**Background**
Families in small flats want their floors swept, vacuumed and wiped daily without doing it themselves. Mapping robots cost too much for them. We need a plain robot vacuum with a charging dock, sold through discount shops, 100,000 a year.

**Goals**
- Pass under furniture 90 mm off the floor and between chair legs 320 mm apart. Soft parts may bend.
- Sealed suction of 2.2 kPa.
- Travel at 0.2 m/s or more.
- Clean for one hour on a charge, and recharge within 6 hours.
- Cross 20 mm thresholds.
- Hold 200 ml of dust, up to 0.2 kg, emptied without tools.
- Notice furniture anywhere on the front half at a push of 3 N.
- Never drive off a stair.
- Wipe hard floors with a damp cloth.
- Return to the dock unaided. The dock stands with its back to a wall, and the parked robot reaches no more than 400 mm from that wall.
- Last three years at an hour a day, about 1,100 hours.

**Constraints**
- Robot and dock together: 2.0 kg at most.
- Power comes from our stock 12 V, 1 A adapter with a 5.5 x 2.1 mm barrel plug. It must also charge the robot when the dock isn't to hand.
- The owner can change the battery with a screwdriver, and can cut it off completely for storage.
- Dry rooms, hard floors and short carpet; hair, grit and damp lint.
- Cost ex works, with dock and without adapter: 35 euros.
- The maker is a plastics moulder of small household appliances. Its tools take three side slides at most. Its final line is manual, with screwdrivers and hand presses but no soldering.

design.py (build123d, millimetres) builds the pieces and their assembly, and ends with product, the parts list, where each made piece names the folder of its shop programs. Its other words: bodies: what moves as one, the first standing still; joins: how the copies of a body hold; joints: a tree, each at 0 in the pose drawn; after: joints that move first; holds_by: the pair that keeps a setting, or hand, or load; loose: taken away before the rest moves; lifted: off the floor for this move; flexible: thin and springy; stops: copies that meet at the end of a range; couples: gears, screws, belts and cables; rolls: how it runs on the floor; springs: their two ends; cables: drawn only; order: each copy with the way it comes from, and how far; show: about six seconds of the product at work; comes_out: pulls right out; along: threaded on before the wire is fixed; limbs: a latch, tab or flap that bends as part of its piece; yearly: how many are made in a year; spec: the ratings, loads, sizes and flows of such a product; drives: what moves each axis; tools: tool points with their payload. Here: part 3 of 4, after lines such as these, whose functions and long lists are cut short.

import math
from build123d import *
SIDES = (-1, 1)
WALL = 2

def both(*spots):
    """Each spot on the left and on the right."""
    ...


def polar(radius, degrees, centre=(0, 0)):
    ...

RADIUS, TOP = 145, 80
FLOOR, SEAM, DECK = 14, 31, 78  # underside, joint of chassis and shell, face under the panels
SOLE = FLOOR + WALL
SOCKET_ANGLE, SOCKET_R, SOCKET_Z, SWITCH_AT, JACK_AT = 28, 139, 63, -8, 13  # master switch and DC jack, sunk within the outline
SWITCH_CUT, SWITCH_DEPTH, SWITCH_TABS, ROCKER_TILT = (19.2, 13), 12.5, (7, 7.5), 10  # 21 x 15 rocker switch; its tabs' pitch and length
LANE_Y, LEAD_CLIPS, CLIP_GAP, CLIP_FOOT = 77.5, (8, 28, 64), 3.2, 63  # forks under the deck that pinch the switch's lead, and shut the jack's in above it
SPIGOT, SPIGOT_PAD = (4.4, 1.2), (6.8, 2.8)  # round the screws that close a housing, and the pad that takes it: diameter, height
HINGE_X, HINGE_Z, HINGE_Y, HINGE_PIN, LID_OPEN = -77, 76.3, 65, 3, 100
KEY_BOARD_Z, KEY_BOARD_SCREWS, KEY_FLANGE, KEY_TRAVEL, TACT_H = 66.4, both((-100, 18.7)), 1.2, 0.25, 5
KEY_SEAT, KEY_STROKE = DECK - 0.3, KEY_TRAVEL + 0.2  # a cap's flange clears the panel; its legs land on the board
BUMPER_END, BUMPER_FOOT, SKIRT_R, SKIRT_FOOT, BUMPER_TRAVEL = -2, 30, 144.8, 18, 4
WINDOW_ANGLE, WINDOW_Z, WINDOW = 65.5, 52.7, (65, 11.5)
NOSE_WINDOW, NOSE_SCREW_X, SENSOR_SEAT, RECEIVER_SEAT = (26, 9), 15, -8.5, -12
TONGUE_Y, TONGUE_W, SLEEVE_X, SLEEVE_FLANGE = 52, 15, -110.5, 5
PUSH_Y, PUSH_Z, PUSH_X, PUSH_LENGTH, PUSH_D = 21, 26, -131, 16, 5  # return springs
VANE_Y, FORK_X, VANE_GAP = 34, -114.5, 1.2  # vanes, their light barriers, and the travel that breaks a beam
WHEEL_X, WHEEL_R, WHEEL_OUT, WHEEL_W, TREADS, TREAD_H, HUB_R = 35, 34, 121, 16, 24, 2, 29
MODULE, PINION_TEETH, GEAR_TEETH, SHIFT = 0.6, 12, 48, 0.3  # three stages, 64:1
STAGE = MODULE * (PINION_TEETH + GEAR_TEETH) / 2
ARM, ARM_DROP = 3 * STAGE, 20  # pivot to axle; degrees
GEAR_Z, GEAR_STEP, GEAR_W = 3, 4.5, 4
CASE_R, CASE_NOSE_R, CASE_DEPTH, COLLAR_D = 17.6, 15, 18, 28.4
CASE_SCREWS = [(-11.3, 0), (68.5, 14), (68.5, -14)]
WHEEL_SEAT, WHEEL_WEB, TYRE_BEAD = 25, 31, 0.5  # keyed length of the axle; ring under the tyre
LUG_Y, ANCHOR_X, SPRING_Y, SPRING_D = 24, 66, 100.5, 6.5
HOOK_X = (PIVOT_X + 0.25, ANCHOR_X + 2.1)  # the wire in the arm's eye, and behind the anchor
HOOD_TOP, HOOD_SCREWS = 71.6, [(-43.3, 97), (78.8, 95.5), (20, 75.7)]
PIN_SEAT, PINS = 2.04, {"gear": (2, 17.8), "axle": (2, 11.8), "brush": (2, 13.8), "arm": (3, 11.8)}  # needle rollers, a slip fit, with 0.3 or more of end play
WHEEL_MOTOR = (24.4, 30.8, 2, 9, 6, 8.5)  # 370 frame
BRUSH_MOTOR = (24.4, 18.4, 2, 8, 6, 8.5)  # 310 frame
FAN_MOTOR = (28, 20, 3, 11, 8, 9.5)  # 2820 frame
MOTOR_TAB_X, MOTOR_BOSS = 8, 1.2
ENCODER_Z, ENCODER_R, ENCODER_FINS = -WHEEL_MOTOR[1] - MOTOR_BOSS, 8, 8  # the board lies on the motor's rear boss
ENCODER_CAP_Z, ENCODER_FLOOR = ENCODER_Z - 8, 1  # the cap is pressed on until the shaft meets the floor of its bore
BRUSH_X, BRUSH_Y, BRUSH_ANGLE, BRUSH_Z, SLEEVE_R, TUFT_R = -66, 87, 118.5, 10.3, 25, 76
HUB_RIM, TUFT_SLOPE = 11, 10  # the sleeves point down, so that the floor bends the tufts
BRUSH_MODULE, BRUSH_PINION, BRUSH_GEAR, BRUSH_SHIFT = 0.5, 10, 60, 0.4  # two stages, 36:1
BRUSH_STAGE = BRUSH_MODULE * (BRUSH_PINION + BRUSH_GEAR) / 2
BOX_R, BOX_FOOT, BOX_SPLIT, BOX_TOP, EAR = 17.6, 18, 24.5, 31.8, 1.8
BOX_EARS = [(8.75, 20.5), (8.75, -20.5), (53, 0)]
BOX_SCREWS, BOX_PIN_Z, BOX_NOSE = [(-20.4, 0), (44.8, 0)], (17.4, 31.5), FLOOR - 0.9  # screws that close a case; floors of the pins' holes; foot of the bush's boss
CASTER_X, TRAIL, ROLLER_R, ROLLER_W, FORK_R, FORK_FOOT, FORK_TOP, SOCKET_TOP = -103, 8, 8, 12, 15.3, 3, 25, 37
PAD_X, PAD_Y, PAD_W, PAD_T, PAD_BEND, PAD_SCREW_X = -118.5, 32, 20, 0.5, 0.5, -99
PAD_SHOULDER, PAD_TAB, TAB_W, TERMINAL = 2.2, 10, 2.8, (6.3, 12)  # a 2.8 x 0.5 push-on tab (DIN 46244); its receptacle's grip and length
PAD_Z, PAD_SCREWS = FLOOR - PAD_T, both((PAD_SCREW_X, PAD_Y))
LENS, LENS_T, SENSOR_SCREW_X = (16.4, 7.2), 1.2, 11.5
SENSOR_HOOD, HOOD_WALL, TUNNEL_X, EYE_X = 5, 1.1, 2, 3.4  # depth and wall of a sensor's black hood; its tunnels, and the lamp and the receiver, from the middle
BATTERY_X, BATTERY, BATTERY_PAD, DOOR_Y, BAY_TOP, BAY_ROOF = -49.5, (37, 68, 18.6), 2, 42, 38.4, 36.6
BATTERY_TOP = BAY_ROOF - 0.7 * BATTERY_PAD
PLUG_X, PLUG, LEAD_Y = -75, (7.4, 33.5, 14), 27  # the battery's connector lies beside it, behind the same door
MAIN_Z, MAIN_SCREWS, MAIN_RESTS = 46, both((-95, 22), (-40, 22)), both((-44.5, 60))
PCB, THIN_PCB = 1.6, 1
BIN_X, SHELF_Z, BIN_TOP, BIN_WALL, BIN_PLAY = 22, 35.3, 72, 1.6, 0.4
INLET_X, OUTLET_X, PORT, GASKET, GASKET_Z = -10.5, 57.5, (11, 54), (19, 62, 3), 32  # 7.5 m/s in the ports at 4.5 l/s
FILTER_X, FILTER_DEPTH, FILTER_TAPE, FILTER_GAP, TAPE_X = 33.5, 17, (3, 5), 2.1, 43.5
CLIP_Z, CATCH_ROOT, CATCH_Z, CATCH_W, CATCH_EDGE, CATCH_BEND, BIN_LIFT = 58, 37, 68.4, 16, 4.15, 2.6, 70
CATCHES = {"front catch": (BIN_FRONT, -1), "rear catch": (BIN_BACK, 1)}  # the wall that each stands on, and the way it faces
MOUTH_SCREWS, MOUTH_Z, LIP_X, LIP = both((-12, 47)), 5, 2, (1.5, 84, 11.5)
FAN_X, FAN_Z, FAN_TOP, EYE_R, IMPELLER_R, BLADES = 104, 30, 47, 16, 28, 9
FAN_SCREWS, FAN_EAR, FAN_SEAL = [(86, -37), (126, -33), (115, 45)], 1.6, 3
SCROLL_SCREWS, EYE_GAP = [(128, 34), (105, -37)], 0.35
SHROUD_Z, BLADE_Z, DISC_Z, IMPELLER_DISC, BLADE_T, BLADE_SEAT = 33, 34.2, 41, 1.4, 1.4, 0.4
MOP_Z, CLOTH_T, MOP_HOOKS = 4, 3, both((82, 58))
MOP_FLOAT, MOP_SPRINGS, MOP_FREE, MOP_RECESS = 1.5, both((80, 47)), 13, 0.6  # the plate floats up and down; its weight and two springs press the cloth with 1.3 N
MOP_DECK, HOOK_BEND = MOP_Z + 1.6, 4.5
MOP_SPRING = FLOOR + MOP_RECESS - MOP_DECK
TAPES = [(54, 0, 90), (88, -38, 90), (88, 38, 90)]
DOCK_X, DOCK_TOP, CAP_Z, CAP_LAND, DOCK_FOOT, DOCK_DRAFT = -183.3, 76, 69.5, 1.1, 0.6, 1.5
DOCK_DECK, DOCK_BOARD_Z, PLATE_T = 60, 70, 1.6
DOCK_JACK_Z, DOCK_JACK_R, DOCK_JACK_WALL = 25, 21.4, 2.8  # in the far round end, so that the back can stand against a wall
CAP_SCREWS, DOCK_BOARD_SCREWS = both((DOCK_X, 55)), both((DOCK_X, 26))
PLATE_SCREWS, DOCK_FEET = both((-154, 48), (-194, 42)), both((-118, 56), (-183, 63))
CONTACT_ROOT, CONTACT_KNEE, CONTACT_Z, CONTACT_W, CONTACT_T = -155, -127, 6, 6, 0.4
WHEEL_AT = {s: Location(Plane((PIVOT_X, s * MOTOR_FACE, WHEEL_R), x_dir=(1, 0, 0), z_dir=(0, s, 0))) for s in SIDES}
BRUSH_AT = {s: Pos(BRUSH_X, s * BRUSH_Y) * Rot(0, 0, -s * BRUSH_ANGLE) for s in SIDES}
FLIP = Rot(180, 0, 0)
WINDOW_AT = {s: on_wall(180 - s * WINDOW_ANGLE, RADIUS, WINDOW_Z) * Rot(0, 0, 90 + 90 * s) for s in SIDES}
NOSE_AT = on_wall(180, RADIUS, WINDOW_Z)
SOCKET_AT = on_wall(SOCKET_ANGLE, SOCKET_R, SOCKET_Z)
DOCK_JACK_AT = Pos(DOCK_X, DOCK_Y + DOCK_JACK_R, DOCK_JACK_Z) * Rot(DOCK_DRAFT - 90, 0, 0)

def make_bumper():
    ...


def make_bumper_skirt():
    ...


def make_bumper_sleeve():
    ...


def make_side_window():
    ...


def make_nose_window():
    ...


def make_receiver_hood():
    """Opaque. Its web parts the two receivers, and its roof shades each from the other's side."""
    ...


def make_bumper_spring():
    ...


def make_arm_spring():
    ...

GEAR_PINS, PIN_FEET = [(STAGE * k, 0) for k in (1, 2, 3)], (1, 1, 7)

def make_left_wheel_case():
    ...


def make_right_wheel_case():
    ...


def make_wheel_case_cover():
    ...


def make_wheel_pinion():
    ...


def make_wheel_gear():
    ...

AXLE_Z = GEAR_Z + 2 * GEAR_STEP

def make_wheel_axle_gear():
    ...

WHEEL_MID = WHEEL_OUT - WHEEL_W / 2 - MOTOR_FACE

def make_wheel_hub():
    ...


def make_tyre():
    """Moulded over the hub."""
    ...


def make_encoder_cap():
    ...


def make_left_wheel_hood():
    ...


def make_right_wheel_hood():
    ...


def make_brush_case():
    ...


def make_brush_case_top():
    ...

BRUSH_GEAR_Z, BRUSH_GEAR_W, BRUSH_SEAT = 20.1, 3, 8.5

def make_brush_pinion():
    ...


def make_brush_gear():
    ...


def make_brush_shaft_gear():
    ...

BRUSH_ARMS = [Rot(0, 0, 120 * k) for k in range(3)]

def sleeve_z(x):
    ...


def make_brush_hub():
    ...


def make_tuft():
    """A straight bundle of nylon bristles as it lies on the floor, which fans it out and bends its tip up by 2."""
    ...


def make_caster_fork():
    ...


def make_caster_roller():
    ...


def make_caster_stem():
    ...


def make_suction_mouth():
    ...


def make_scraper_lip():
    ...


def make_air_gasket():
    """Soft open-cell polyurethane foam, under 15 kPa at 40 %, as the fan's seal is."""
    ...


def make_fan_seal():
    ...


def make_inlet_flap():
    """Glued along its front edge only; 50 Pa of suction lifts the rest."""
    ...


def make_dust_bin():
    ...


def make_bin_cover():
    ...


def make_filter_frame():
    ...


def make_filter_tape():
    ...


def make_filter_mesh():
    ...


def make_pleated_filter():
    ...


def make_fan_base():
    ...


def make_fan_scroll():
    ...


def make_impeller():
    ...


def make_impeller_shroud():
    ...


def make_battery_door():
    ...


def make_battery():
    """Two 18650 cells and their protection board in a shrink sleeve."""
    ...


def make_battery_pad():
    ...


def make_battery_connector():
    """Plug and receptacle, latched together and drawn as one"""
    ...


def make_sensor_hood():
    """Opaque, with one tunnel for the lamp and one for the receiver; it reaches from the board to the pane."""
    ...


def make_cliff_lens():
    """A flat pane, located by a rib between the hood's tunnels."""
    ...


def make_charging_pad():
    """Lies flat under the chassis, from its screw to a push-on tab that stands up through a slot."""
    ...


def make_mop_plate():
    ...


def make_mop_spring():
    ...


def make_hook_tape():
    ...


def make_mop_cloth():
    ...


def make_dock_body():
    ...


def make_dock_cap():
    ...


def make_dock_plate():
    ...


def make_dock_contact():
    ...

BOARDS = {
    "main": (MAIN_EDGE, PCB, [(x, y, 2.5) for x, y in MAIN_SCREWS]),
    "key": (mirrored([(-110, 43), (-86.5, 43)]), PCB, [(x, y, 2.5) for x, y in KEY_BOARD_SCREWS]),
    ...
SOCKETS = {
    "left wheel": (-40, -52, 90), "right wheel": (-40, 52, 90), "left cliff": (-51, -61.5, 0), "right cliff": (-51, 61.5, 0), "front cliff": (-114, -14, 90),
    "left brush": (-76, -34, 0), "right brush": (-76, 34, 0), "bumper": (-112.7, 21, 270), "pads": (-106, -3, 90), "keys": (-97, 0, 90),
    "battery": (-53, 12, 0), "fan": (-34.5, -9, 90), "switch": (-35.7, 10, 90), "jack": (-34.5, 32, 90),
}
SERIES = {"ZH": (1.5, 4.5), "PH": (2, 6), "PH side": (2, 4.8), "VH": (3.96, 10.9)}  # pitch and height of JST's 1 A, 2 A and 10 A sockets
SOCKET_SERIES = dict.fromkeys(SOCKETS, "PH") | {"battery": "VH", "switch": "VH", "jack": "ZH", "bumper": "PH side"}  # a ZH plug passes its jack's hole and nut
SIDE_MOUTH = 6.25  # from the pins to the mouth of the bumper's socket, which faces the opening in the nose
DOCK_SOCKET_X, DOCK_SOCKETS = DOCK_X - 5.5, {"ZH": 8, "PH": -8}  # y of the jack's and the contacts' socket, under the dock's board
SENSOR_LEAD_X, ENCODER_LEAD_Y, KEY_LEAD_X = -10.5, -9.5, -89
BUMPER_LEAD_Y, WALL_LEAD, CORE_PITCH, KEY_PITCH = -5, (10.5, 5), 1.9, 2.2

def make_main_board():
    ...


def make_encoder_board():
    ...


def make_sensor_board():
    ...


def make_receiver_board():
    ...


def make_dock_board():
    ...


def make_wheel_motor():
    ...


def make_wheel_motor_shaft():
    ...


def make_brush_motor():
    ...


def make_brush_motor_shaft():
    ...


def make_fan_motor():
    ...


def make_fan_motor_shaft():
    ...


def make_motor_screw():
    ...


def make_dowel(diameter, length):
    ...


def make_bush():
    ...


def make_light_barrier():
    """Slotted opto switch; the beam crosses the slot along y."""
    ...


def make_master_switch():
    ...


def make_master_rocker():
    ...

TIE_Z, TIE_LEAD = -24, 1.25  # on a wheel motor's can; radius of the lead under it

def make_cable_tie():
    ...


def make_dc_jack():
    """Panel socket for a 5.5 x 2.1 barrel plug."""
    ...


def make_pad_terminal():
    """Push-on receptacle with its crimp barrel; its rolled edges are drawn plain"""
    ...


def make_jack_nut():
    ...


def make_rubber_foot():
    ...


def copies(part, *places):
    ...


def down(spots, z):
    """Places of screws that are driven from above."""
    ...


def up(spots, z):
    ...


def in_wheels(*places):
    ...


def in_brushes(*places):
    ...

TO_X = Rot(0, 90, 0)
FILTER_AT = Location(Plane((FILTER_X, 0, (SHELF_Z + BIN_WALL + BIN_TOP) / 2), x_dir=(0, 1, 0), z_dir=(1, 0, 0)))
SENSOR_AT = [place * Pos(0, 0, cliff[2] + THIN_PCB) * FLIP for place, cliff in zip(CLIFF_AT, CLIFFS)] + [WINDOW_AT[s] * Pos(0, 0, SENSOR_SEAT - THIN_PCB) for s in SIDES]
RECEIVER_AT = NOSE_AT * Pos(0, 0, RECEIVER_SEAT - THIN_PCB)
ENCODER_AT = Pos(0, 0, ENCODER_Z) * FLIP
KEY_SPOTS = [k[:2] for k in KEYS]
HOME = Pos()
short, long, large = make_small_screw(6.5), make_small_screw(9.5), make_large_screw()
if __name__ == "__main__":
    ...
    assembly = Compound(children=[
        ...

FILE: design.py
        SOCKET_AT * Pos(SWITCH_AT, 0) * make_master_switch(),  # Master switch
        SOCKET_AT * Pos(SWITCH_AT, 0, 1) * Rot(0, ROCKER_TILT, 0) * make_master_rocker(),  # Master switch rocker
        *copies(make_dc_jack(), SOCKET_AT * Pos(JACK_AT, 0), DOCK_JACK_AT),  # DC jack
        *copies(make_jack_nut(), SOCKET_AT * Pos(JACK_AT, 0, -WALL - 4), DOCK_JACK_AT * Pos(0, 0, -DOCK_JACK_WALL - 4)),  # Jack nut
        make_bumper(),  # Bumper
        make_bumper_skirt(),  # Bumper skirt
        *copies(make_side_window(), *WINDOW_AT.values()),  # Side window
        NOSE_AT * make_nose_window(),  # Nose window
        RECEIVER_AT * Pos(0, 0, THIN_PCB) * make_receiver_hood(),  # Receiver hood
        RECEIVER_AT * make_receiver_board(),  # Receiver board
        *copies(short, *[RECEIVER_AT * p for p in up([(s * NOSE_SCREW_X, 0) for s in SIDES], 0)]),  # Receiver screw
        *copies(make_bumper_spring(), *[Pos(PUSH_X, s * PUSH_Y, PUSH_Z) * TO_X for s in SIDES]),  # Bumper spring
        *copies(make_bumper_sleeve(), *down(both((SLEEVE_X, TONGUE_Y)), SKIRT_FOOT - 1.7)),  # Bumper sleeve
        *copies(long, *up(both((SLEEVE_X, TONGUE_Y)), SKIRT_FOOT - 1.7)),  # Sleeve screw
        *copies(make_cliff_lens(), *[place * Pos(0, 0, THIN_PCB + SENSOR_HOOD) for place in SENSOR_AT[:3]]),  # Cliff lens
        *copies(make_sensor_hood(), *[place * Pos(0, 0, THIN_PCB) for place in SENSOR_AT]),  # Sensor hood
        *copies(make_sensor_board(), *SENSOR_AT),  # Sensor board
        *copies(short, *[place * Pos(SENSOR_SCREW_X, 0) * FLIP for place in SENSOR_AT]),  # Sensor screw
        WHEEL_AT[-1] * make_left_wheel_case(),  # Left wheel case
        WHEEL_AT[1] * make_right_wheel_case(),  # Right wheel case
        *copies(make_wheel_case_cover(), *in_wheels(HOME)),  # Wheel case cover
        *copies(short, *in_wheels(*down(CASE_SCREWS, CASE_DEPTH + WALL))),  # Case screw
        *copies(make_wheel_motor(), *in_wheels(HOME)),  # Wheel motor
        *copies(make_wheel_motor_shaft(), *in_wheels(HOME)),  # Wheel motor shaft
        *copies(make_wheel_pinion(), *in_wheels(Pos(0, 0, GEAR_Z - 0.5))),  # Wheel pinion
        *copies(make_wheel_gear(), *in_wheels(Pos(STAGE, 0, GEAR_Z), Pos(2 * STAGE, 0, GEAR_Z + GEAR_STEP))),  # Wheel gear
        *copies(make_wheel_axle_gear(), *in_wheels(Pos(ARM, 0, AXLE_Z))),  # Wheel axle gear
        *copies(make_dowel(*PINS["gear"]), *in_wheels(*down(GEAR_PINS[:2], PIN_FEET[0]))),  # Wheel gear pin
        *copies(make_dowel(*PINS["axle"]), *in_wheels(*down(GEAR_PINS[2:], PIN_FEET[2]))),  # Wheel axle pin
        *copies(make_dowel(*PINS["arm"]), *in_wheels(Pos(0, 0, CASE_DEPTH - 4))),  # Arm pin
        *copies(make_bush(), *in_wheels(Pos(ARM, 0, CASE_DEPTH)), *in_brushes(Pos(0, 0, FLOOR))),  # Bush
        *copies(make_wheel_hub(), *in_wheels(Pos(ARM, 0, WHEEL_MID))),  # Wheel hub
        *copies(make_tyre(), *in_wheels(Pos(ARM, 0, WHEEL_MID))),  # Tyre
        *copies(long, *in_wheels(Pos(ARM, 0, WHEEL_WEB + WALL))),  # Wheel screw
        *copies(make_encoder_board(), *in_wheels(ENCODER_AT)),  # Encoder board
        *copies(make_encoder_cap(), *in_wheels(Pos(0, 0, ENCODER_CAP_Z))),  # Encoder cap
        *copies(make_cable_tie(), *in_wheels(Pos(0, 0, TIE_Z))),  # Cable tie
        *copies(make_light_barrier(), *in_wheels(ENCODER_AT * Pos(0, ENCODER_R, THIN_PCB)), *down(both((FORK_X, VANE_Y)), MAIN_Z + PCB)),  # Light barrier
        *copies(make_arm_spring(), *[Pos(HOOK_X[0], s * SPRING_Y, WHEEL_R + LUG_Y) * TO_X * Rot(0, 0, 90) for s in SIDES]),  # Arm spring
        make_left_wheel_hood(),  # Left wheel hood
        make_right_wheel_hood(),  # Right wheel hood
        *copies(large, *down(both(*HOOD_SCREWS), WHEEL_R + WALL)),  # Hood screw
        *copies(make_brush_case(), *in_brushes(HOME)),  # Brush case
        *copies(make_brush_case_top(), *in_brushes(HOME)),  # Brush case top
        *copies(long, *in_brushes(*down(BOX_EARS, BOX_SPLIT + EAR))),  # Brush case screw
        *copies(short, *in_brushes(*up(BOX_SCREWS, BOX_SPLIT - SPIGOT_PAD[1]))),  # Brush drive screw
        *copies(make_brush_motor(), *in_brushes(Pos(2 * BRUSH_STAGE, 0, BOX_TOP) * FLIP)),  # Brush motor
        *copies(make_brush_motor_shaft(), *in_brushes(Pos(2 * BRUSH_STAGE, 0, BOX_TOP) * FLIP)),  # Brush motor shaft
        *copies(make_brush_pinion(), *in_brushes(Pos(2 * BRUSH_STAGE, 0, BOX_SPLIT + 3.6) * FLIP)),  # Brush pinion
        *copies(make_brush_gear(), *in_brushes(Pos(BRUSH_STAGE, 0, BRUSH_GEAR_Z + 4.5))),  # Brush gear
        *copies(make_brush_shaft_gear(), *in_brushes(Pos(0, 0, BRUSH_GEAR_Z))),  # Brush shaft gear
        *copies(make_dowel(*PINS["brush"]), *in_brushes(*down([(0, 0), (BRUSH_STAGE, 0)], BOX_PIN_Z[0] + 0.15))),  # Brush gear pin
        *copies(make_brush_hub(), *in_brushes(Pos(0, 0, BRUSH_Z))),  # Brush hub
        *copies(make_tuft(), *in_brushes(*[Pos(0, 0, BRUSH_Z) * arm for arm in BRUSH_ARMS])),  # Tuft
        *copies(short, *in_brushes(*up([(0, 0)], BRUSH_SEAT - WALL))),  # Brush screw
        Pos(CASTER_X, 0) * make_caster_fork(),  # Caster fork
        Pos(CASTER_X + TRAIL, 0, ROLLER_R) * Rot(90, 0, 0) * make_caster_roller(),  # Caster roller
        Pos(CASTER_X + TRAIL, 10, ROLLER_R) * Rot(90, 0, 0) * make_dowel(2, 20),  # Caster axle
        Pos(CASTER_X, 0, SOCKET_TOP + 0.2) * make_caster_stem(),  # Caster stem
        make_suction_mouth(),  # Suction mouth
        Pos(LIP_X, 0, 0.5 + LIP[2] / 2) * TO_X * make_scraper_lip(),  # Scraper lip
        *copies(short, *up(MOUTH_SCREWS, FLOOR - 1.6)),  # Mouth screw
        *copies(make_air_gasket(), *down([(INLET_X, 0), (OUTLET_X, 0)], GASKET_Z)),  # Air gasket
        make_dust_bin(),  # Dust bin
        make_bin_cover(),  # Bin cover
        Pos(INLET_X - 1.5, 0, SHELF_Z + BIN_WALL) * make_inlet_flap(),  # Inlet flap
        FILTER_AT * make_filter_frame(),  # Filter frame
        FILTER_AT * Pos(0, 0, -0.5) * make_filter_mesh(),  # Filter mesh
        FILTER_AT * Pos(0, 0, 1.5) * make_pleated_filter(),  # Pleated filter
        FILTER_AT * Pos(0, 0, TAPE_X - FILTER_X) * make_filter_tape(),  # Filter tape
        Pos(0, 0, FAN_Z - FAN_SEAL) * make_fan_seal(),  # Fan seal
        make_fan_base(),  # Fan base
        make_fan_scroll(),  # Fan scroll
        *copies(short, *up(SCROLL_SCREWS, GASKET_Z - SPIGOT_PAD[1])),  # Scroll screw
        *copies(large, *down(FAN_SCREWS, GASKET_Z + FAN_EAR)),  # Fan screw
        Pos(FAN_X, 0, FAN_TOP) * FLIP * make_fan_motor(),  # Fan motor
        Pos(FAN_X, 0, FAN_TOP) * FLIP * make_fan_motor_shaft(),  # Fan motor shaft
        Pos(FAN_X, 0, BLADE_Z) * make_impeller(),  # Impeller
        Pos(FAN_X, 0, SHROUD_Z) * make_impeller_shroud(),  # Impeller shroud
        *copies(make_motor_screw(), *in_wheels(*down(both((0, WHEEL_MOTOR[5])), WALL)), *in_brushes(*up(both((2 * BRUSH_STAGE, BRUSH_MOTOR[5])), BOX_TOP - 1.8)), *up(both((FAN_X, FAN_MOTOR[5])), FAN_TOP - WALL)),  # Motor screw
        Pos(0, 0, MAIN_Z) * make_main_board(),  # Main board
        *copies(short, *down(MAIN_SCREWS, MAIN_Z + PCB)),  # Main board screw
        Pos(BATTERY_X, 0, BATTERY_TOP - BATTERY[2] / 2) * make_battery(),  # Battery
        Pos(BATTERY_X, 0, BAY_ROOF - BATTERY_PAD) * make_battery_pad(),  # Battery pad
        Pos(PLUG_X, 0, SOLE) * make_battery_connector(),  # Battery connector
        make_battery_door(),  # Battery door
        *copies(short, *up(both((BATTERY_X, DOOR_Y)), FLOOR)),  # Door screw
        *copies(make_charging_pad(), *[place * Rot(0, 0, 180) for place in down(PAD_SCREWS, PAD_Z)]),  # Charging pad
        *copies(short, *up(PAD_SCREWS, PAD_Z)),  # Pad screw
        *copies(make_pad_terminal(), *down(both((PAD_X, PAD_Y)), PAD_Z + PAD_TAB - TERMINAL[0])),  # Pad terminal
        make_mop_plate(),  # Mop plate
        *copies(make_mop_spring(), *down(MOP_SPRINGS, MOP_DECK)),  # Mop spring
        *copies(make_hook_tape(), *[Pos(x, y, CLOTH_T) * Rot(0, 0, turn) for x, y, turn in TAPES]),  # Hook tape
        make_mop_cloth(),  # Mop cloth
        make_dock_body(),  # Dock body
        make_dock_cap(),  # Dock cap
        make_dock_plate(),  # Dock plate
        Pos(0, 0, DOCK_BOARD_Z) * make_dock_board(),  # Dock board
        *copies(make_dock_contact(), *down(both((CONTACT_ROOT, PAD_Y)), CONTACT_Z)),  # Dock contact
        *copies(short, *down(DOCK_BOARD_SCREWS, DOCK_BOARD_Z + PCB), *up(CAP_SCREWS, DOCK_DECK), *up(PLATE_SCREWS, DOCK_FOOT + PLATE_T + 0.4)),  # Dock screw
        *copies(make_rubber_foot(), *down(DOCK_FEET, DOCK_FOOT + PLATE_T)),  # Dock foot
    ])


def made(folder, material, finish, **more):
    return {"folder": folder, "material": material, "finish": finish, **more}


def named(piece, *numbers):
    return [f"{piece}-{n}" for n in numbers]


def put(what, way=None, travel=30, **more):
    step = {"put": what if isinstance(what, list) else [what], **more}
    return {**step, "from": list(way), "travel": travel} if way else step


def motor(name, size, grams, shaft_grams):
    holes = [{"male": False, "d": 2, "pitch": 0.4, "from": [0, s * size[5], 0], "to": [0, s * size[5], -3.5]} for s in SIDES]
    return {"bought": name, "material": "steel", "finish": "zinc steel", "grams": grams, "threads": holes}, {"bought": name, "material": "steel", "finish": "steel", "grams": shaft_grams}


def wire(diameter, colour, points):
    """A core through (body, point) pairs; it runs smoothly from each to the next."""
    at = [Vector(p) for _, p in points]
    legs = [(b - a).normalized() for a, b in zip(at, at[1:])]
    ways = [(a + b).normalized() for a, b in zip([legs[0], *legs], [*legs, legs[-1]])]
    return {"d": diameter, "finish": f"{colour} plastic", "through": [[body, [round(v, 2) for v in p], [round(v, 3) for v in w]] for (body, _), p, w in zip(points, at, ways)]}


def lead(diameter, colours, starts, way, ends, on=("chassis", "chassis"), held=0):
    """One core for each colour, from its terminal along the bundle's way to its pin. on: the bodies of its ends; the first carries so many points of the way as are held."""
    count, cores = len(colours), []
    spread = diameter / 2 / math.sin(math.pi / count) if count > 1 else 0
    track = [Vector(p) for p in (starts[0], *way, ends[0][0])]
    for k, (colour, start, end) in enumerate(zip(colours, starts, ends)):
        run, offset = [], None
        for before, here, after in zip(track, track[1:], track[2:]):
            ahead = (after - before).normalized()
            offset = offset or Plane(here, z_dir=ahead).x_dir.rotate(Axis((0, 0, 0), ahead), 360 * k / count)
            offset = (offset - ahead * offset.dot(ahead)).normalized()
            run.append((on[len(run) >= held], here + offset * spread))
        cores.append(wire(diameter, colour, [(on[0], start), *run, *[(on[1], p) for p in end]]))
    return cores


def row(place, count, pitch=CORE_PITCH):
    """Terminals side by side along a place's x."""
    return [point(place, (k - (count - 1) / 2) * pitch) for k in range(count)]


def entering(terminals, rise=(0, 0, 2)):
    return [(Vector(p) + rise, p) for p in terminals]


def into(socket, count):
    (x, y, turn), (pitch, height) = SOCKETS[socket], SERIES[SOCKET_SERIES[socket]]
    return entering(row(Pos(x, y, MAIN_Z + PCB + height) * Rot(0, 0, turn), count, pitch))


def under_dock(series):
    pitch, height = SERIES[series]
    return entering(row(Pos(DOCK_SOCKET_X, DOCK_SOCKETS[series], DOCK_BOARD_Z - height) * Rot(0, 0, 90), 2, pitch), (0, 0, -6))


def point(place, x=0, y=0, z=0):
    return tuple((place * Pos(x, y, z)).position)


GLOSS, MATT, WHITE, GREY = "#1c1c1e plastic", "black plastic", "white plastic", "grey plastic"
UP, DOWN, AHEAD, BEHIND = (0, 0, 1), (0, 0, -1), (-1, 0, 0), (1, 0, 0)
HANDS = [(-1, "left", 1), (1, "right", 2)]  # side, its name, its copy's number
# The knurls are drawn plain
WHEEL_MOTORS = motor("brushed DC motor 370 with knurled shaft at both ends, 7.4 V, 6000 rpm, 2 mN m rated, 11 mN m at 1.2 A stalled", WHEEL_MOTOR, 48, 1.2)
BRUSH_MOTORS = motor("brushed DC motor 310 with knurled shaft, 7.4 V, 6500 rpm, 0.9 mN m rated, 5 mN m at 0.5 A stalled", BRUSH_MOTOR, 27, 0.6)
FAN_MOTORS = motor("brushless motor 2820 with knurled D shaft, ball bearings, driver, PWM input and speed signal, 7.4 V 13 W, 21000 rpm, 4.5 mN m", FAN_MOTOR, 46, 1.5)
ROCKER, TACT = "rectangular snap-in power switch 21 x 15 with a rocker, cut-out 19.2 x 13, 1-pole, 6 A", "tactile switch 6 x 6 x 5, surface mount, 1.6 N"
KEY_CAPS = [("power key", "Power key-1"), ("mode key", "Side key-1"), ("home key", "Side key-2")]

bodies, joints, joins, couples, stops, springs, drives, units, cables = {"chassis": ["Chassis-1"]}, [], [], [], [], [], [], [], []

for side, hand, n in HANDS:
    out, inward, case = (0, side, 0), (0, -side, 0), f"{hand.capitalize()} wheel case-1"
    first, second = named("Wheel gear", 2 * n - 1, 2 * n)
    pins, screws = [*named("Wheel gear pin", 2 * n - 1, 2 * n), f"Wheel axle pin-{n}"], named("Case screw", 3 * n - 2, 3 * n - 1, 3 * n)
    tufts, brush_pins = named("Tuft", 3 * n - 2, 3 * n - 1, 3 * n), named("Brush gear pin", 2 * n - 1, 2 * n)
    bodies |= {
        f"{hand} arm": [case, *pins, *screws, *named("Motor screw", 2 * n - 1, 2 * n), *[f"{p}-{n}" for p in ("Wheel case cover", "Wheel motor", "Arm pin", "Bush", "Encoder board", "Light barrier", "Cable tie")]],
        f"{hand} wheel": [f"{p}-{n}" for p in ("Wheel axle gear", "Wheel hub", "Tyre", "Wheel screw")],
        f"{hand} second gear": [second],
        f"{hand} first gear": [first],
        f"{hand} wheel rotor": [f"{p}-{n}" for p in ("Wheel motor shaft", "Wheel pinion", "Encoder cap")],
        f"{hand} brush": [*tufts, *[f"{p}-{n}" for p in ("Brush shaft gear", "Brush hub", "Brush screw")]],
        f"{hand} brush gear": [f"Brush gear-{n}"],
        f"{hand} brush rotor": [f"Brush motor shaft-{n}", f"Brush pinion-{n}"],
    }
    joints.append({"name": f"{hand} arm", "type": "hinge", "on": "chassis", "moves": f"{hand} arm", "at": point(WHEEL_AT[side], z=10), "axis": [0, 1, 0], "range": [0, ARM_DROP], "lifted": True, "holds_by": "load"})
    stops += [{"joint": f"{hand} arm", "at": 0, "between": [case, f"{hand.capitalize()} wheel hood-1"]}, {"joint": f"{hand} arm", "at": ARM_DROP, "between": [case, "Chassis-1"]}]
    train = [(f"{hand} wheel", f"Wheel axle gear-{n}"), (f"{hand} second gear", second), (f"{hand} first gear", first), (f"{hand} wheel rotor", f"Wheel pinion-{n}")]
    joints += [{"name": name, "type": "hinge", "on": f"{hand} arm", "moves": name, "at": point(WHEEL_AT[side], ARM - k * STAGE, 0, 10), "axis": [0, 1, 0]} for k, (name, _) in enumerate(train)]
    couples += [{"follows": b[0], "drive": a[0], "ratio": -GEAR_TEETH / PINION_TEETH, "between": [b[1], a[1]]} for a, b in zip(train, train[1:])]
    train = [(f"{hand} brush", f"Brush shaft gear-{n}"), (f"{hand} brush gear", f"Brush gear-{n}"), (f"{hand} brush rotor", f"Brush pinion-{n}")]
    joints += [{"name": name, "type": "hinge", "on": "chassis", "moves": name, "at": point(BRUSH_AT[side], k * BRUSH_STAGE, 0, BOX_SPLIT), "axis": [0, 0, side]} for k, (name, _) in enumerate(train)]
    couples += [{"follows": b[0], "drive": a[0], "ratio": -BRUSH_GEAR / BRUSH_PINION, "between": [b[1], a[1]]} for a, b in zip(train, train[1:])]
    drives += [{"joint": f"{hand} wheel", "by": [f"Wheel motor-{n}", f"Wheel motor shaft-{n}"], "rated": 0.09, "peak": 0.3, "speed": 420},
               {"joint": f"{hand} brush", "by": [f"Brush motor-{n}", f"Brush motor shaft-{n}"], "rated": 0.025, "peak": 0.1, "speed": 900}]
    springs += [{"copy": f"Arm spring-{n}", "from": [f"{hand} arm", [HOOK_X[0], side * SPRING_Y, WHEEL_R + LUG_Y]], "to": ["chassis", [HOOK_X[1], side * SPRING_Y, WHEEL_R + LUG_Y]]},
                {"copy": f"Bumper spring-{n}", "from": ["bumper", [PUSH_X, side * PUSH_Y, PUSH_Z]], "to": ["chassis", [PUSH_X + PUSH_LENGTH, side * PUSH_Y, PUSH_Z]]},
                {"copy": f"Mop spring-{n}", "from": ["mop", [*MOP_SPRINGS[n - 1], MOP_DECK]], "to": ["chassis", [*MOP_SPRINGS[n - 1], MOP_DECK + MOP_SPRING]]}]
    joins += [[a, b, "press"] for a, b in [
        (f"Bush-{n}", f"Wheel case cover-{n}"), (f"Wheel pinion-{n}", f"Wheel motor shaft-{n}"), (f"Encoder cap-{n}", f"Wheel motor shaft-{n}"),
        (f"Bush-{n + 2}", f"Brush case-{n}"), (f"Brush pinion-{n}", f"Brush motor shaft-{n}")]]
    joins += [[f"Cable tie-{n}", f"Wheel motor-{n}", "tie"], [f"Pad terminal-{n}", f"Charging pad-{n}", "clamp"], [f"Tyre-{n}", f"Wheel hub-{n}", "overmould"], *[[tuft, f"Brush hub-{n}", "overmould"] for tuft in tufts]]
    joins += [[f"Encoder board-{n}", f"Wheel motor-{n}", "solder"], [f"Light barrier-{n}", f"Encoder board-{n}", "solder"], [f"Light barrier-{n + 2}", "Main board-1", "solder"], [f"Side window-{n}", "Bumper-1", "glue"]]
    units += [
        {"group": f"{hand} cover", "steps": [put(f"Wheel case cover-{n}"), put(f"Bush-{n}", inward), put(f"Arm pin-{n}", out)]},
        {"group": f"{hand} tyred wheel", "steps": [put(f"Wheel hub-{n}"), put(f"Tyre-{n}", out)]},  # the tyre is moulded over the hub, and here is put on it
        {"group": f"{hand} encoder", "steps": [put(f"Encoder board-{n}"), put(f"Light barrier-{n}", inward)]},
        {"group": f"{hand} wheel module", "steps": [
            put(case), put([f"Wheel motor-{n}", f"Wheel motor shaft-{n}"], inward), put(named("Motor screw", 2 * n - 1, 2 * n), out), put(f"Wheel pinion-{n}", out), put(pins, out),
            put(first, out), put(second, out), put(f"Wheel axle gear-{n}", out), put(f"@{hand} cover", out), put(screws, out), put(f"@{hand} tyred wheel", out), put(f"Wheel screw-{n}", out),
            put(f"@{hand} encoder", inward), put(f"Encoder cap-{n}", inward), put(f"Cable tie-{n}", in_place="tied")]},
        {"group": f"{hand} brush case", "steps": [put(f"Brush case-{n}"), put(f"Bush-{n + 2}", UP)]},
        {"group": f"{hand} brush drive", "steps": [
            put(f"Brush case top-{n}"), put([f"Brush motor-{n}", f"Brush motor shaft-{n}"], UP), put(named("Motor screw", 2 * n + 3, 2 * n + 4), DOWN), put(f"Brush pinion-{n}", DOWN),
            put(brush_pins, DOWN), put(f"Brush gear-{n}", DOWN), put(f"Brush shaft gear-{n}", DOWN), put(f"@{hand} brush case", DOWN), put(named("Brush drive screw", 2 * n - 1, 2 * n), DOWN)]},
        # the hub is moulded round its tufts, which here are put into it
        {"group": f"{hand} side brush", "steps": [put(f"Brush hub-{n}"), *[put(tuft, (*polar(1, 120 * k - side * BRUSH_ANGLE), sleeve_z(HUB_RIM + 1))) for k, tuft in enumerate(tufts)]]},
    ]

for k, (name, cap) in enumerate(KEY_CAPS, 1):
    bodies[name] = [cap, f"Key switch button-{k}"]
    # a cap lies on its button, with play up to the panel; the two move as one
    play = round(KEY_SEAT - DECK, 1)
    joints.append({"name": name, "type": "slide", "on": "chassis", "moves": name, "at": [*KEY_SPOTS[k - 1], TOP], "axis": DOWN, "range": [play, KEY_TRAVEL], "holds_by": [f"Key switch button-{k}", f"Key switch-{k}"]})
    stops += [{"joint": name, "at": play, "between": [cap, "Key panel-1"]}, {"joint": name, "at": KEY_TRAVEL, "between": [f"Key switch button-{k}", f"Key switch-{k}"]}]
    joins.append([f"Key switch-{k}", "Key board-1", "solder"])

bodies |= {
    "caster": ["Caster fork-1", "Caster axle-1", "Caster stem-1"],
    "roller": ["Caster roller-1"],
    "fan": ["Fan motor shaft-1", "Impeller-1", "Impeller shroud-1"],
    "bumper": ["Bumper-1", "Bumper skirt-1", "Nose window-1", "Receiver hood-1", "Receiver board-1", *named("Side window", 1, 2), *named("Receiver screw", 1, 2),
               *named("Sensor hood", 4, 5), *named("Sensor board", 4, 5), *named("Sensor screw", 4, 5)],
    "mop": ["Mop plate-1", "Mop cloth-1", *named("Hook tape", 1, 2, 3)],
    "lid": ["Lid-1", "Lid magnet-1"],
    "rocker": ["Master switch rocker-1"],
    "bin": ["Dust bin-1", "Bin cover-1", "Inlet flap-1", "Filter frame-1", "Filter mesh-1", "Pleated filter-1", "Filter tape-1"],
    "dock": ["Dock body-1", "Dock cap-1", "Dock plate-1", "Dock board-1", "DC jack-2", "Jack nut-2", *named("Dock contact", 1, 2), *named("Dock screw", *range(1, 9)), *named("Dock foot", 1, 2, 3, 4)],
}
CATCHES_IN = dict.fromkeys(CATCHES, CATCH_BEND)

# Supply rails
#   CHARGE  12 V, 0.6 A: from the adapter by the dock's jack, contacts and the two pads (pad leads), or by the robot's jack (jack lead), to the 8.4 V 0.7 A switching charger
#   BATTERY 7.4 V, 3000 mAh, 5 A at most, with protection board and thermistor (battery leads, with a connector in the bay), through the main board's fuse and the master switch (switch lead), which parts it from the charger, the controller and all drives
#   LOGIC   3.3 V, 0.25 A at most, from the main board's regulator; it alone stays on when the robot sleeps or charges (about 0.1 mA asleep)
#   SENSORS 3.3 V, 50 mA, and FAN 7.4 V, 1.8 A: switched on, with the bridges, by the controller's WAKE
#   LAMPS   3.3 V, 5 x 30 mA in pulses of a tenth of the time; the controller subtracts the reading between two pulses, which is the daylight
# Loads and sensors
#   wheel motors: one DRV8847 bridge each (2.7 to 18 V), limited to 0.68 A, which is 0.3 N m; their encoders go to controller inputs (wheel leads)
#   brush motors: the same chips' second bridges, limited to 0.35 A; the controller reads the current and stops a jammed brush; the left socket is wired the other way round (brush leads)
#   fan: its own driver, with PWM from the controller and a speed signal back (fan lead)
#   three cliff sensors (cliff leads), which also stop the drives when the robot is lifted; two wall sensors (wall leads) and two dock receivers (bumper lead); two bump sensors on the main board; three keys and a lamp (key lead)
#   dock: two infrared beams, and a fuse ahead of its contacts (dock leads)
# Leads are soldered to their units on the bench, anchored by a bead of hot-melt, and plugged in the robot; the wheel leads, which flex, are tied to their motors.
# Those of the shell, the bumper and the dock's base have a loop, so that they are plugged before it is closed
QUARTER = Rot(0, 0, 90)
PAIR, SENSOR_CORES = ("red", "black"), ("red", "yellow", "black")
sensor_holes = lambda k, z=0: row(SENSOR_AT[k] * Pos(SENSOR_LEAD_X, 0, z) * QUARTER, 3)
for side, hand, n in HANDS:
    y = lambda *points: [(x, side * across_, z) for x, across_, z in points]
    encoder_holes = row(WHEEL_AT[side] * ENCODER_AT * Pos(0, ENCODER_LEAD_Y, THIN_PCB), 5)
    brush_tabs = row(BRUSH_AT[side] * Pos(2 * BRUSH_STAGE, 0, BOX_TOP + BRUSH_MOTOR[1] + 3.5), 2, 2 * MOTOR_TAB_X)
    round_bumper = [(*polar(r, 180 - side * a), z) for r, a, z in ((139.5, 59, WINDOW_Z), (139, 50, 54), (138.5, 40, 57), (138.5, 28, 58), (138, 17, 58), (132.5, 10, 58))]
    wall_holes = row(RECEIVER_AT * Pos(-side * WALL_LEAD[0], WALL_LEAD[1]), 3)
    under_tie = WHEEL_MOTOR[0] / 2 + TIE_LEAD + 0.05
    tied = [point(WHEEL_AT[side], *p) for p in ((0, 11.8, -38.5), (0, 15.6, -35.5), (0, 14, -29), (0, under_tie, TIE_Z - 1.5), (0, under_tie, TIE_Z + 1.5), (-3, 14.4, -17))]
    slack = y((-30, 70, 22.5), (-34, 70, 34), (-32.5, 69, 49)) if side > 0 else y((-28, 69, 53))
    cables += [
        *lead(0.9, ("orange", "yellow", "red", "black", "blue"), encoder_holes, [*tied, *slack, *y((-33.5, 64, 59), (-38, 56, 61.5))], into(f"{hand} wheel", 5), (f"{hand} arm", "chassis"), len(tied)),
        *lead(1, PAIR[::-1], brush_tabs, y((-85.5, 52, 55.6), (-86, 42, 56.2), (-80.5, 37, 60)), into(f"{hand} brush", 2)),
        *lead(0.8, SENSOR_CORES, sensor_holes(n), y((-35, 118, 33), (-39.8, 108, 45), (-42, 92, 54), (-47, 69, 61)), into(f"{hand} cliff", 3)),
        *lead(1.3, [PAIR[2 - n]], y((PAD_X, PAD_Y, PAD_Z + PAD_TAB - TERMINAL[0] + TERMINAL[1])), y((-116.5, 33.5, 35), (-106, 41.5, 41), (-102, 42.5, 52), (-104, 32, 60), (-106, 10 - 3 * side, 61)), [into("pads", 2)[2 - n]]),
        *lead(0.8, SENSOR_CORES, sensor_holes(2 + n, THIN_PCB), round_bumper, entering(wall_holes, (1.5, 0, 0)), ("bumper", "bumper")),
        *lead(1.3, [PAIR[2 - n]], y((CONTACT_ROOT + 1, PAD_Y, CONTACT_Z + CONTACT_T)),
              [*y((-160, 31, 7), (-169, 27, 9), (-175, 16, 12)), *[(x, side, z) for x, z in ((-182, 15), (-194, 17), (-198, 23), (-192, 28), (-176, 29), (-170, 35), (-176, 41))], (-185, side - 5, 46)], [under_dock("PH")[n - 1]], ("dock", "dock")),
    ]
SEVEN, PACK = ("yellow", "red", "green", "orange", "blue", "black", "white"), ("black", "white", "red")
plug_pins = lambda end: row(Pos(PLUG_X, end * PLUG[1] / 2, SOLE + PLUG[2] / 2) * TO_X, 3, 4.2)
bumper_pins = row(Pos(-SIDE_MOUTH, 0, MAIN_Z + PCB + SERIES["PH side"][1] / 2) * Pos(*SOCKETS["bumper"][:2]) * Rot(0, 0, SOCKETS["bumper"][2]), 7, SERIES["PH side"][0])
lane = lambda z: [(x, LANE_Y, z) for x in (LEAD_CLIPS[2] + 4, *LEAD_CLIPS[::-1], LEAD_CLIPS[0] - 10)]
loop = lambda z: [(x, y, z) for x, y in ((-19, 75.5), (-26, 68.5), (-20, 61.5), (-12, 59.5), (-7, 53), (-12, 46.5), (-24, 45))]
cables += [
    *lead(0.8, SENSOR_CORES, sensor_holes(0), [(-124, -11, 34), (-123.5, -12.5, 52), (-119.5, -13.5, 60)], into("front cliff", 3)),
    *lead(0.8, SEVEN, row(RECEIVER_AT * Pos(0, BUMPER_LEAD_Y), 7), [(-128.5, -2, 44.5), (-129, -10, 41.5), (-129, -20, 41), (-129, -25, 37), (-129, -20, 33), (-128, 0, 33), (-127, 17, 33.5), (-126, 22.5, 38), (-125, 21.5, 45.5)],
          entering(bumper_pins, (-2.5, 0, 0)), ("bumper", "chassis"), 1),
    *lead(0.8, ("yellow", "red", "green", "black", "blue", "white"), row(Pos(KEY_LEAD_X, 0, KEY_BOARD_Z) * QUARTER, 6, KEY_PITCH), [(-86, 0, 61), (-75, -1, 60), (-63, -5, 60), (-58, -14, 60), (-66, -21, 61), (-82, -16, 62), (-93, -6, 62)], into("keys", 6)),
    *lead(1.7, PACK, row(Pos(BATTERY_X - BATTERY[0] / 2, -31, BATTERY_TOP - BATTERY[2] / 2) * TO_X, 3), [(-73.5, -28.5, 24.5)], entering(plug_pins(-1), (0, -3, 0))),
    *lead(1.7, PACK, plug_pins(1), [(PLUG_X, 25, 25), (-74.5, 28, 33), (-74, 30, 40), (-72, 38, 42), (-70, 43, 47.5), (-68, 41, 58), (-60, 27, 65), (-54, 16, 66)], into("battery", 3)),
    *lead(1.1, ("black", "yellow", "blue", "red"), row(Pos(FAN_X - MOTOR_TAB_X, 0, FAN_TOP + FAN_MOTOR[1] + 3.5) * QUARTER, 4, 1.2),
          [(90, -12, 70), (81, -45, 63), (77, -69, 58), (66, -LANE_Y, 56), (20, -LANE_Y, 56), (-6, -74, 58), (-22, -58, 65), (-31.5, -41, 68), (-34, -18, 65)], into("fan", 4)),
    *lead(1.7, ("red", "red"), row(SOCKET_AT * Pos(SWITCH_AT + SWITCH_TABS[0] / 2, 0, -SWITCH_DEPTH - SWITCH_TABS[1]), 2, SWITCH_TABS[0]),
          [(97, 51, 63), (84, 64, 64), (77, 74.5, 65.5), *lane(65.5), *loop(65), (-29.5, 37, 65), (-30.5, 27, 66), (-35, 17, 66.5)], into("switch", 2)),
    *lead(1.1, PAIR, row(SOCKET_AT * Pos(JACK_AT, 0, -13), 2, 4), [(97, 66, 64), (85, 70, 68), (77, 76, 70), *lane(70), *loop(70), (-32, 42, 68), (-34.5, 35, 62)], into("jack", 2)),
    *lead(1.1, PAIR[::-1], row(DOCK_JACK_AT * Pos(0, 0, -13), 2, 4), [(-181, 55, 25), (-177, 42, 25), (-178, 28, 27), (-178, 23, 33), (-177, 29, 38), (-176, 38, 41), (-176, 41, 47), (-178, 35, 52), (-184, 18, 52), (-188, 10, 54)], under_dock("ZH"), ("dock", "dock")),
]

needle = lambda use, grams: {"bought": "needle roller {} x {}, DIN 5402".format(*PINS[use]), "material": "bearing steel 100Cr6", "finish": "steel", "grams": grams}
SHORT, LONG, BIG = ({"bought": f"TAPPING {size}"} for size in ("2.2x6.5", "2.2x9.5", "2.9x9.5"))

product = {
    "name": "Robot vacuum with charging dock",
    "yearly": 100000,
    "pieces": {
        "Chassis": made("chassis", "ABS", MATT),
        "Upper shell": made("upper_shell", "ABS", GLOSS),
        "Top panel": made("top_panel", "ABS", GLOSS),
        "Key panel": made("key_panel", "ABS", GLOSS),
        "Lid": made("lid", "ABS", GLOSS),
        "Power key": made("power_key", "ABS", WHITE),
        "Side key": made("side_key", "ABS", "dark grey plastic"),
        "Bumper": made("bumper", "ABS", GLOSS),
        "Bumper skirt": made("bumper_skirt", "ABS", MATT),
        "Bumper sleeve": made("bumper_sleeve", "acetal (POM)", MATT),
        "Bumper spring": made("bumper_spring", "stainless steel 304", "stainless steel"),
        "Side window": made("side_window", "PC", "#1462a0 plastic"),
        "Nose window": made("nose_window", "PC", GLOSS),
        "Cliff lens": made("cliff_lens", "PC", "#3a0d12 plastic"),
        "Sensor hood": made("sensor_hood", "ABS", MATT),
        "Receiver hood": made("receiver_hood", "ABS", MATT),
        "Left wheel case": made("left_wheel_case", "ABS", MATT),
        "Right wheel case": made("right_wheel_case", "ABS", MATT),
        "Wheel case cover": made("wheel_case_cover", "ABS", MATT),
        "Wheel pinion": made("wheel_pinion", "PA6", WHITE),
        "Wheel gear": made("wheel_gear", "acetal (POM)", WHITE),
        "Wheel axle gear": made("wheel_axle_gear", "PA6", WHITE),
        "Wheel hub": made("wheel_hub", "ABS", MATT),
        "Tyre": made("tyre", "TPE", "black rubber"),
        "Encoder cap": made("encoder_cap", "acetal (POM)", MATT),
        "Arm spring": made("arm_spring", "spring steel", "zinc steel"),
        "Left wheel hood": made("left_wheel_hood", "ABS", MATT),
        "Right wheel hood": made("right_wheel_hood", "ABS", MATT),
        "Brush case": made("brush_case", "ABS", MATT),
        "Brush case top": made("brush_case_top", "ABS", MATT),
        "Brush pinion": made("brush_pinion", "PA6", WHITE),
        "Brush gear": made("brush_gear", "acetal (POM)", WHITE),
        "Brush shaft gear": made("brush_shaft_gear", "PA6", WHITE),
        "Brush hub": made("brush_hub", "PP", "#1c3f94 plastic"),
        "Caster fork": made("caster_fork", "acetal (POM)", MATT),
        "Caster roller": made("caster_roller", "PA6", GREY),
        "Caster stem": made("caster_stem", "cold-heading steel C10C", "zinc steel"),
        "Suction mouth": made("suction_mouth", "ABS", MATT),
        "Scraper lip": made("scraper_lip", "rubber NR", "black rubber"),
        "Air gasket": made("air_gasket", "foam", "dark grey foam"),
        "Dust bin": made("dust_bin", "ABS", "clear"),
        "Bin cover": made("bin_cover", "ABS", "clear"),
        "Inlet flap": made("inlet_flap", "rubber NR", "black rubber"),
        "Filter frame": made("filter_frame", "ABS", "blue plastic"),
        "Filter mesh": made("filter_mesh", "fabric", "light grey fabric"),
        "Fan seal": made("fan_seal", "foam", "dark grey foam"),
        "Fan base": made("fan_base", "ABS", MATT),
        "Fan scroll": made("fan_scroll", "ABS", MATT),
        "Impeller": made("impeller", "PC-ABS", GREY),
        "Impeller shroud": made("impeller_shroud", "PC-ABS", GREY),
        "Battery door": made("battery_door", "ABS", MATT),
        "Battery pad": made("battery_pad", "foam", "dark grey foam"),
        "Charging pad": made("charging_pad", "brass C260", "nickel"),
        "Mop plate": made("mop_plate", "ABS", MATT),
        "Mop spring": made("mop_spring", "stainless steel 304", "stainless steel"),
        "Mop cloth": made("mop_cloth", "felt", "dark grey felt"),  # bonded microfibre
        "Dock body": made("dock_body", "ABS", GLOSS),
        "Dock cap": made("dock_cap", "PC", "#2a2b30 plastic"),
        "Dock plate": made("dock_plate", "ABS", MATT),
        "Dock contact": made("dock_contact", "phosphor bronze", "nickel", flexible=True),
        **{f"{name.capitalize()} board": made(f"{name}_board", "FR4", "green") for name in BOARDS},
        "Wheel motor": WHEEL_MOTORS[0], "Wheel motor shaft": WHEEL_MOTORS[1],
        "Brush motor": BRUSH_MOTORS[0], "Brush motor shaft": BRUSH_MOTORS[1],
        "Fan motor": FAN_MOTORS[0], "Fan motor shaft": FAN_MOTORS[1],
        "Battery": {"bought": "lithium-ion battery pack, 2 x 18650, 7.4 V 3000 mAh, with protection board and thermistor", "material": "cells", "finish": "blue plastic", "grams": 102},
        "Master switch": {"bought": ROCKER, "material": "pa66", "finish": MATT, "grams": 2.8},
        "Master switch rocker": {"bought": ROCKER, "material": "pa66", "finish": MATT, "grams": 0.9},
        "Key switch": {"bought": TACT, "material": "pa6", "finish": MATT, "grams": 0.25},
        "Key switch button": {"bought": TACT, "material": "pom", "finish": GREY, "grams": 0.03},
        "Light barrier": {"bought": "slotted photo interrupter, 3 mm gap, 3.3 V", "material": "pc", "finish": MATT, "grams": 0.1},
        "Pleated filter": {"bought": "pleated HEPA filter paper pack, class E11, 118 x 27 x 15, 48 pleats", "material": "paper", "finish": "white paper", "grams": 3.5},
        "Filter tape": {"bought": "self-adhesive soft polyurethane foam tape 3 x 5", "material": "foam", "finish": "dark grey foam", "grams": 0.4},
        "Battery connector": {"bought": "latching wire-to-wire connector, 3-pin, 4.2 mm pitch, 9 A", "material": "pa66", "finish": WHITE, "grams": 3},
        "Cable tie": {"bought": "cable tie 2.5 x 160, nylon, 80 N", "material": "pa66", "finish": MATT, "grams": 0.3, "flexible": True},
        "Pad terminal": {"bought": "push-on spring clip receptacle 2.8 x 0.5, crimped on its lead", "material": "brass", "finish": "tin", "grams": 0.3},
        "Lid magnet": {"bought": "MAGNET 6x3"},
        "Tuft": {"bought": "bundle of nylon bristles 0.2 x 67", "material": "nylon", "finish": MATT, "grams": 0.6},
        "Hook tape": {"bought": "self-adhesive hook tape 60 x 16", "material": "nylon", "finish": "black fabric", "grams": 0.5},
        "Bush": {"bought": "sintered bronze bush 6 x 10 x 6", "material": "sintered bronze", "finish": "bronze", "grams": 2},
        "DC jack": {"bought": "JACK 5.5x2.1"},
        "Jack nut": {"bought": "ISO4035 M8x1"},
        "Dock foot": {"bought": "FOOT 8x2.2"},
        "Wheel gear pin": needle("gear", 0.44),
        "Wheel axle pin": needle("axle", 0.29),
        "Brush gear pin": needle("brush", 0.34),
        "Caster axle": {"bought": "steel pin 2 x 20 with one knurled end", "material": "steel", "finish": "zinc steel", "grams": 0.5},  # its knurl is drawn plain
        "Arm pin": needle("arm", 0.65),
        "Motor screw": {"bought": "ISO7045 M2x4"},  # with a locking patch on the thread
        **{f"{use} screw": SHORT for use in ("Panel", "Key board", "Receiver", "Sensor", "Case", "Brush", "Brush drive", "Scroll", "Mouth", "Main board", "Door", "Pad", "Dock")},
        **{f"{use} screw": LONG for use in ("Sleeve", "Wheel", "Brush case")},
        **{f"{use} screw": BIG for use in ("Shell", "Hood", "Fan")},
    },
    "bodies": bodies,
    "joins": [
        *joins,
        ["Lid magnet-1", "Lid-1", "glue"], ["Lid magnet-2", "Upper shell-1", "glue"], ["Battery pad-1", "Chassis-1", "glue"],
        ["Master switch-1", "Upper shell-1", "snap"], ["Bumper skirt-1", "Bumper-1", "weld"], ["Nose window-1", "Bumper-1", "glue"],  # the skirt and the impeller are welded by ultrasound
        ["Caster axle-1", "Caster fork-1", "press"], ["Caster stem-1", "Caster fork-1", "press"], ["Scraper lip-1", "Suction mouth-1", "glue"],
        ["Air gasket-1", "Chassis-1", "glue"], ["Air gasket-2", "Fan base-1", "glue"], ["Fan seal-1", "Fan base-1", "glue"],
        ["Bin cover-1", "Dust bin-1", "snap"], ["Inlet flap-1", "Dust bin-1", "glue"],
        ["Filter mesh-1", "Filter frame-1", "glue"], ["Pleated filter-1", "Filter frame-1", "glue"], ["Filter tape-1", "Filter frame-1", "glue"],
        ["Impeller-1", "Fan motor shaft-1", "press"], ["Impeller shroud-1", "Impeller-1", "weld"],
        *[[f"Cliff lens-{k}", f"Sensor hood-{k}", "glue"] for k in (1, 2, 3)],
        *[[tape, other, "glue"] for tape in named("Hook tape", 1, 2, 3) for other in ("Mop plate-1", "Mop cloth-1")],  # the cloth clings to the tape's hooks
        *[[foot, "Dock plate-1", "glue"] for foot in named("Dock foot", 1, 2, 3, 4)],
    ],
    "joints": [
        *joints,
        {"name": "caster", "type": "hinge", "on": "chassis", "moves": "caster", "at": [CASTER_X, 0, FORK_TOP], "axis": UP},
        {"name": "roller", "type": "hinge", "on": "caster", "moves": "roller", "at": [CASTER_X + TRAIL, 0, ROLLER_R], "axis": [0, 1, 0]},
        {"name": "fan", "type": "hinge", "on": "chassis", "moves": "fan", "at": [FAN_X, 0, FAN_TOP], "axis": UP},
        {"name": "bumper", "type": "slide", "on": "chassis", "moves": "bumper", "at": [SLEEVE_X, 0, SKIRT_FOOT + 1], "axis": BEHIND, "range": [0, BUMPER_TRAVEL]},
        {"name": "mop", "type": "slide", "on": "chassis", "moves": "mop", "at": [MOP_HOOKS[0][0], 0, FLOOR], "axis": UP, "range": [-MOP_FLOAT, MOP_FLOAT], "lifted": True, "holds_by": "load"},
        {"name": "lid", "type": "hinge", "on": "chassis", "moves": "lid", "at": [HINGE_X, 0, HINGE_Z], "axis": [0, -1, 0], "range": [0, LID_OPEN], "holds_by": "hand"},  # its magnets hold it shut
        {"name": "bin", "type": "slide", "on": "chassis", "moves": "bin", "at": [BIN_X, 0, BIN_TOP], "axis": UP, "range": [-BIN_PLAY, BIN_LIFT], "comes_out": True,
         "after": {"lid": LID_OPEN, **CATCHES_IN}, "holds_by": "hand"},  # when it is down, its catches hold it
        # the dock stands on the floor and the robot drives off it
        {"name": "dock", "type": "slide", "on": "chassis", "moves": "dock", "at": [PAD_X, 0, PAD_Z], "axis": AHEAD, "range": [0, 360], "loose": True},
        {"name": "rocker", "type": "hinge", "on": "chassis", "moves": "rocker", "at": point(SOCKET_AT, SWITCH_AT, 0, 1), "axis": DOWN, "range": [0, 2 * ROCKER_TILT], "holds_by": ["Master switch rocker-1", "Master switch-1"]},
    ],
    "stops": [
        *stops,
        {"joint": "bumper", "at": 0, "between": ["Bumper skirt-1", "Bumper sleeve-1"]}, {"joint": "bumper", "at": BUMPER_TRAVEL, "between": ["Bumper-1", "Upper shell-1"]},
        *[{"joint": "lid", "at": end, "between": ["Lid-1", "Upper shell-1"]} for end in (0, LID_OPEN)],
        {"joint": "bin", "at": -BIN_PLAY, "between": ["Dust bin-1", "Chassis-1"]},
        {"joint": "mop", "at": -MOP_FLOAT, "between": ["left mop hook", "Chassis-1"]}, {"joint": "mop", "at": MOP_FLOAT, "between": ["Mop plate-1", "Chassis-1"]},
    ],
    "couples": couples,
    "springs": springs,
    "drives": [*drives, {"joint": "fan", "by": ["Fan motor-1", "Fan motor shaft-1"], "rated": 0.0045, "peak": 0.008, "speed": 126000}],
    "rolls": {"along": AHEAD, "wheels": [["left wheel", "Tyre-1"], ["right wheel", "Tyre-2"], ["roller", "Caster roller-1"]]},
    "tools": [{"on": "Dust bin-1", "at": [BIN_X, 0, BIN_TOP / 2], "payload_kg": 0.2}],  # a bin full of grit, an estimate
    "limbs": [{"name": name, "of": "Dust bin-1", "box": [[x + way * 3.2 - 2.2, -CATCH_W / 2 - 1, CATCH_ROOT + 4], [x + way * 3.2 + 2.2, CATCH_W / 2 + 1, DECK]],
               "at": [x + way * 2.4, 0, CATCH_ROOT + 3.5], "axis": [0, -way, 0], "range": [0, CATCH_BEND]} for name, (x, way) in CATCHES.items()]
    + [{"name": f"{hand} mop hook", "of": "Mop plate-1", "box": [[x - 6, y - 3, MOP_DECK + 1], [x + 6, y + 3, SEAM]], "at": [x, y + side * 0.4, MOP_DECK + 0.5], "axis": [side, 0, 0], "range": [0, HOOK_BEND]}
       for (side, hand, _), (x, y) in zip(HANDS, MOP_HOOKS)],
    "cables": cables,
    "order": [
        *units,
        {"group": "fan rotor", "steps": [put("Impeller-1"), put("Impeller shroud-1", DOWN)]},
        {"group": "blower", "steps": [
            put("Fan scroll-1"), put(["Fan motor-1", "Fan motor shaft-1"], UP), put(named("Motor screw", 9, 10), DOWN), put("@fan rotor", DOWN), put("Fan base-1", DOWN), put(named("Scroll screw", 1, 2), DOWN),
            put("Fan seal-1", DOWN), put("Air gasket-2", UP, 50)]},
        {"group": "swivel", "steps": [put("Caster fork-1"), put("Caster roller-1", DOWN), put("Caster axle-1", (0, 1, 0))]},
        {"group": "mouth", "steps": [put("Suction mouth-1"), put("Scraper lip-1", DOWN)]},
        {"group": "controller", "steps": [put("Main board-1"), put(named("Light barrier", 3, 4), UP)]},
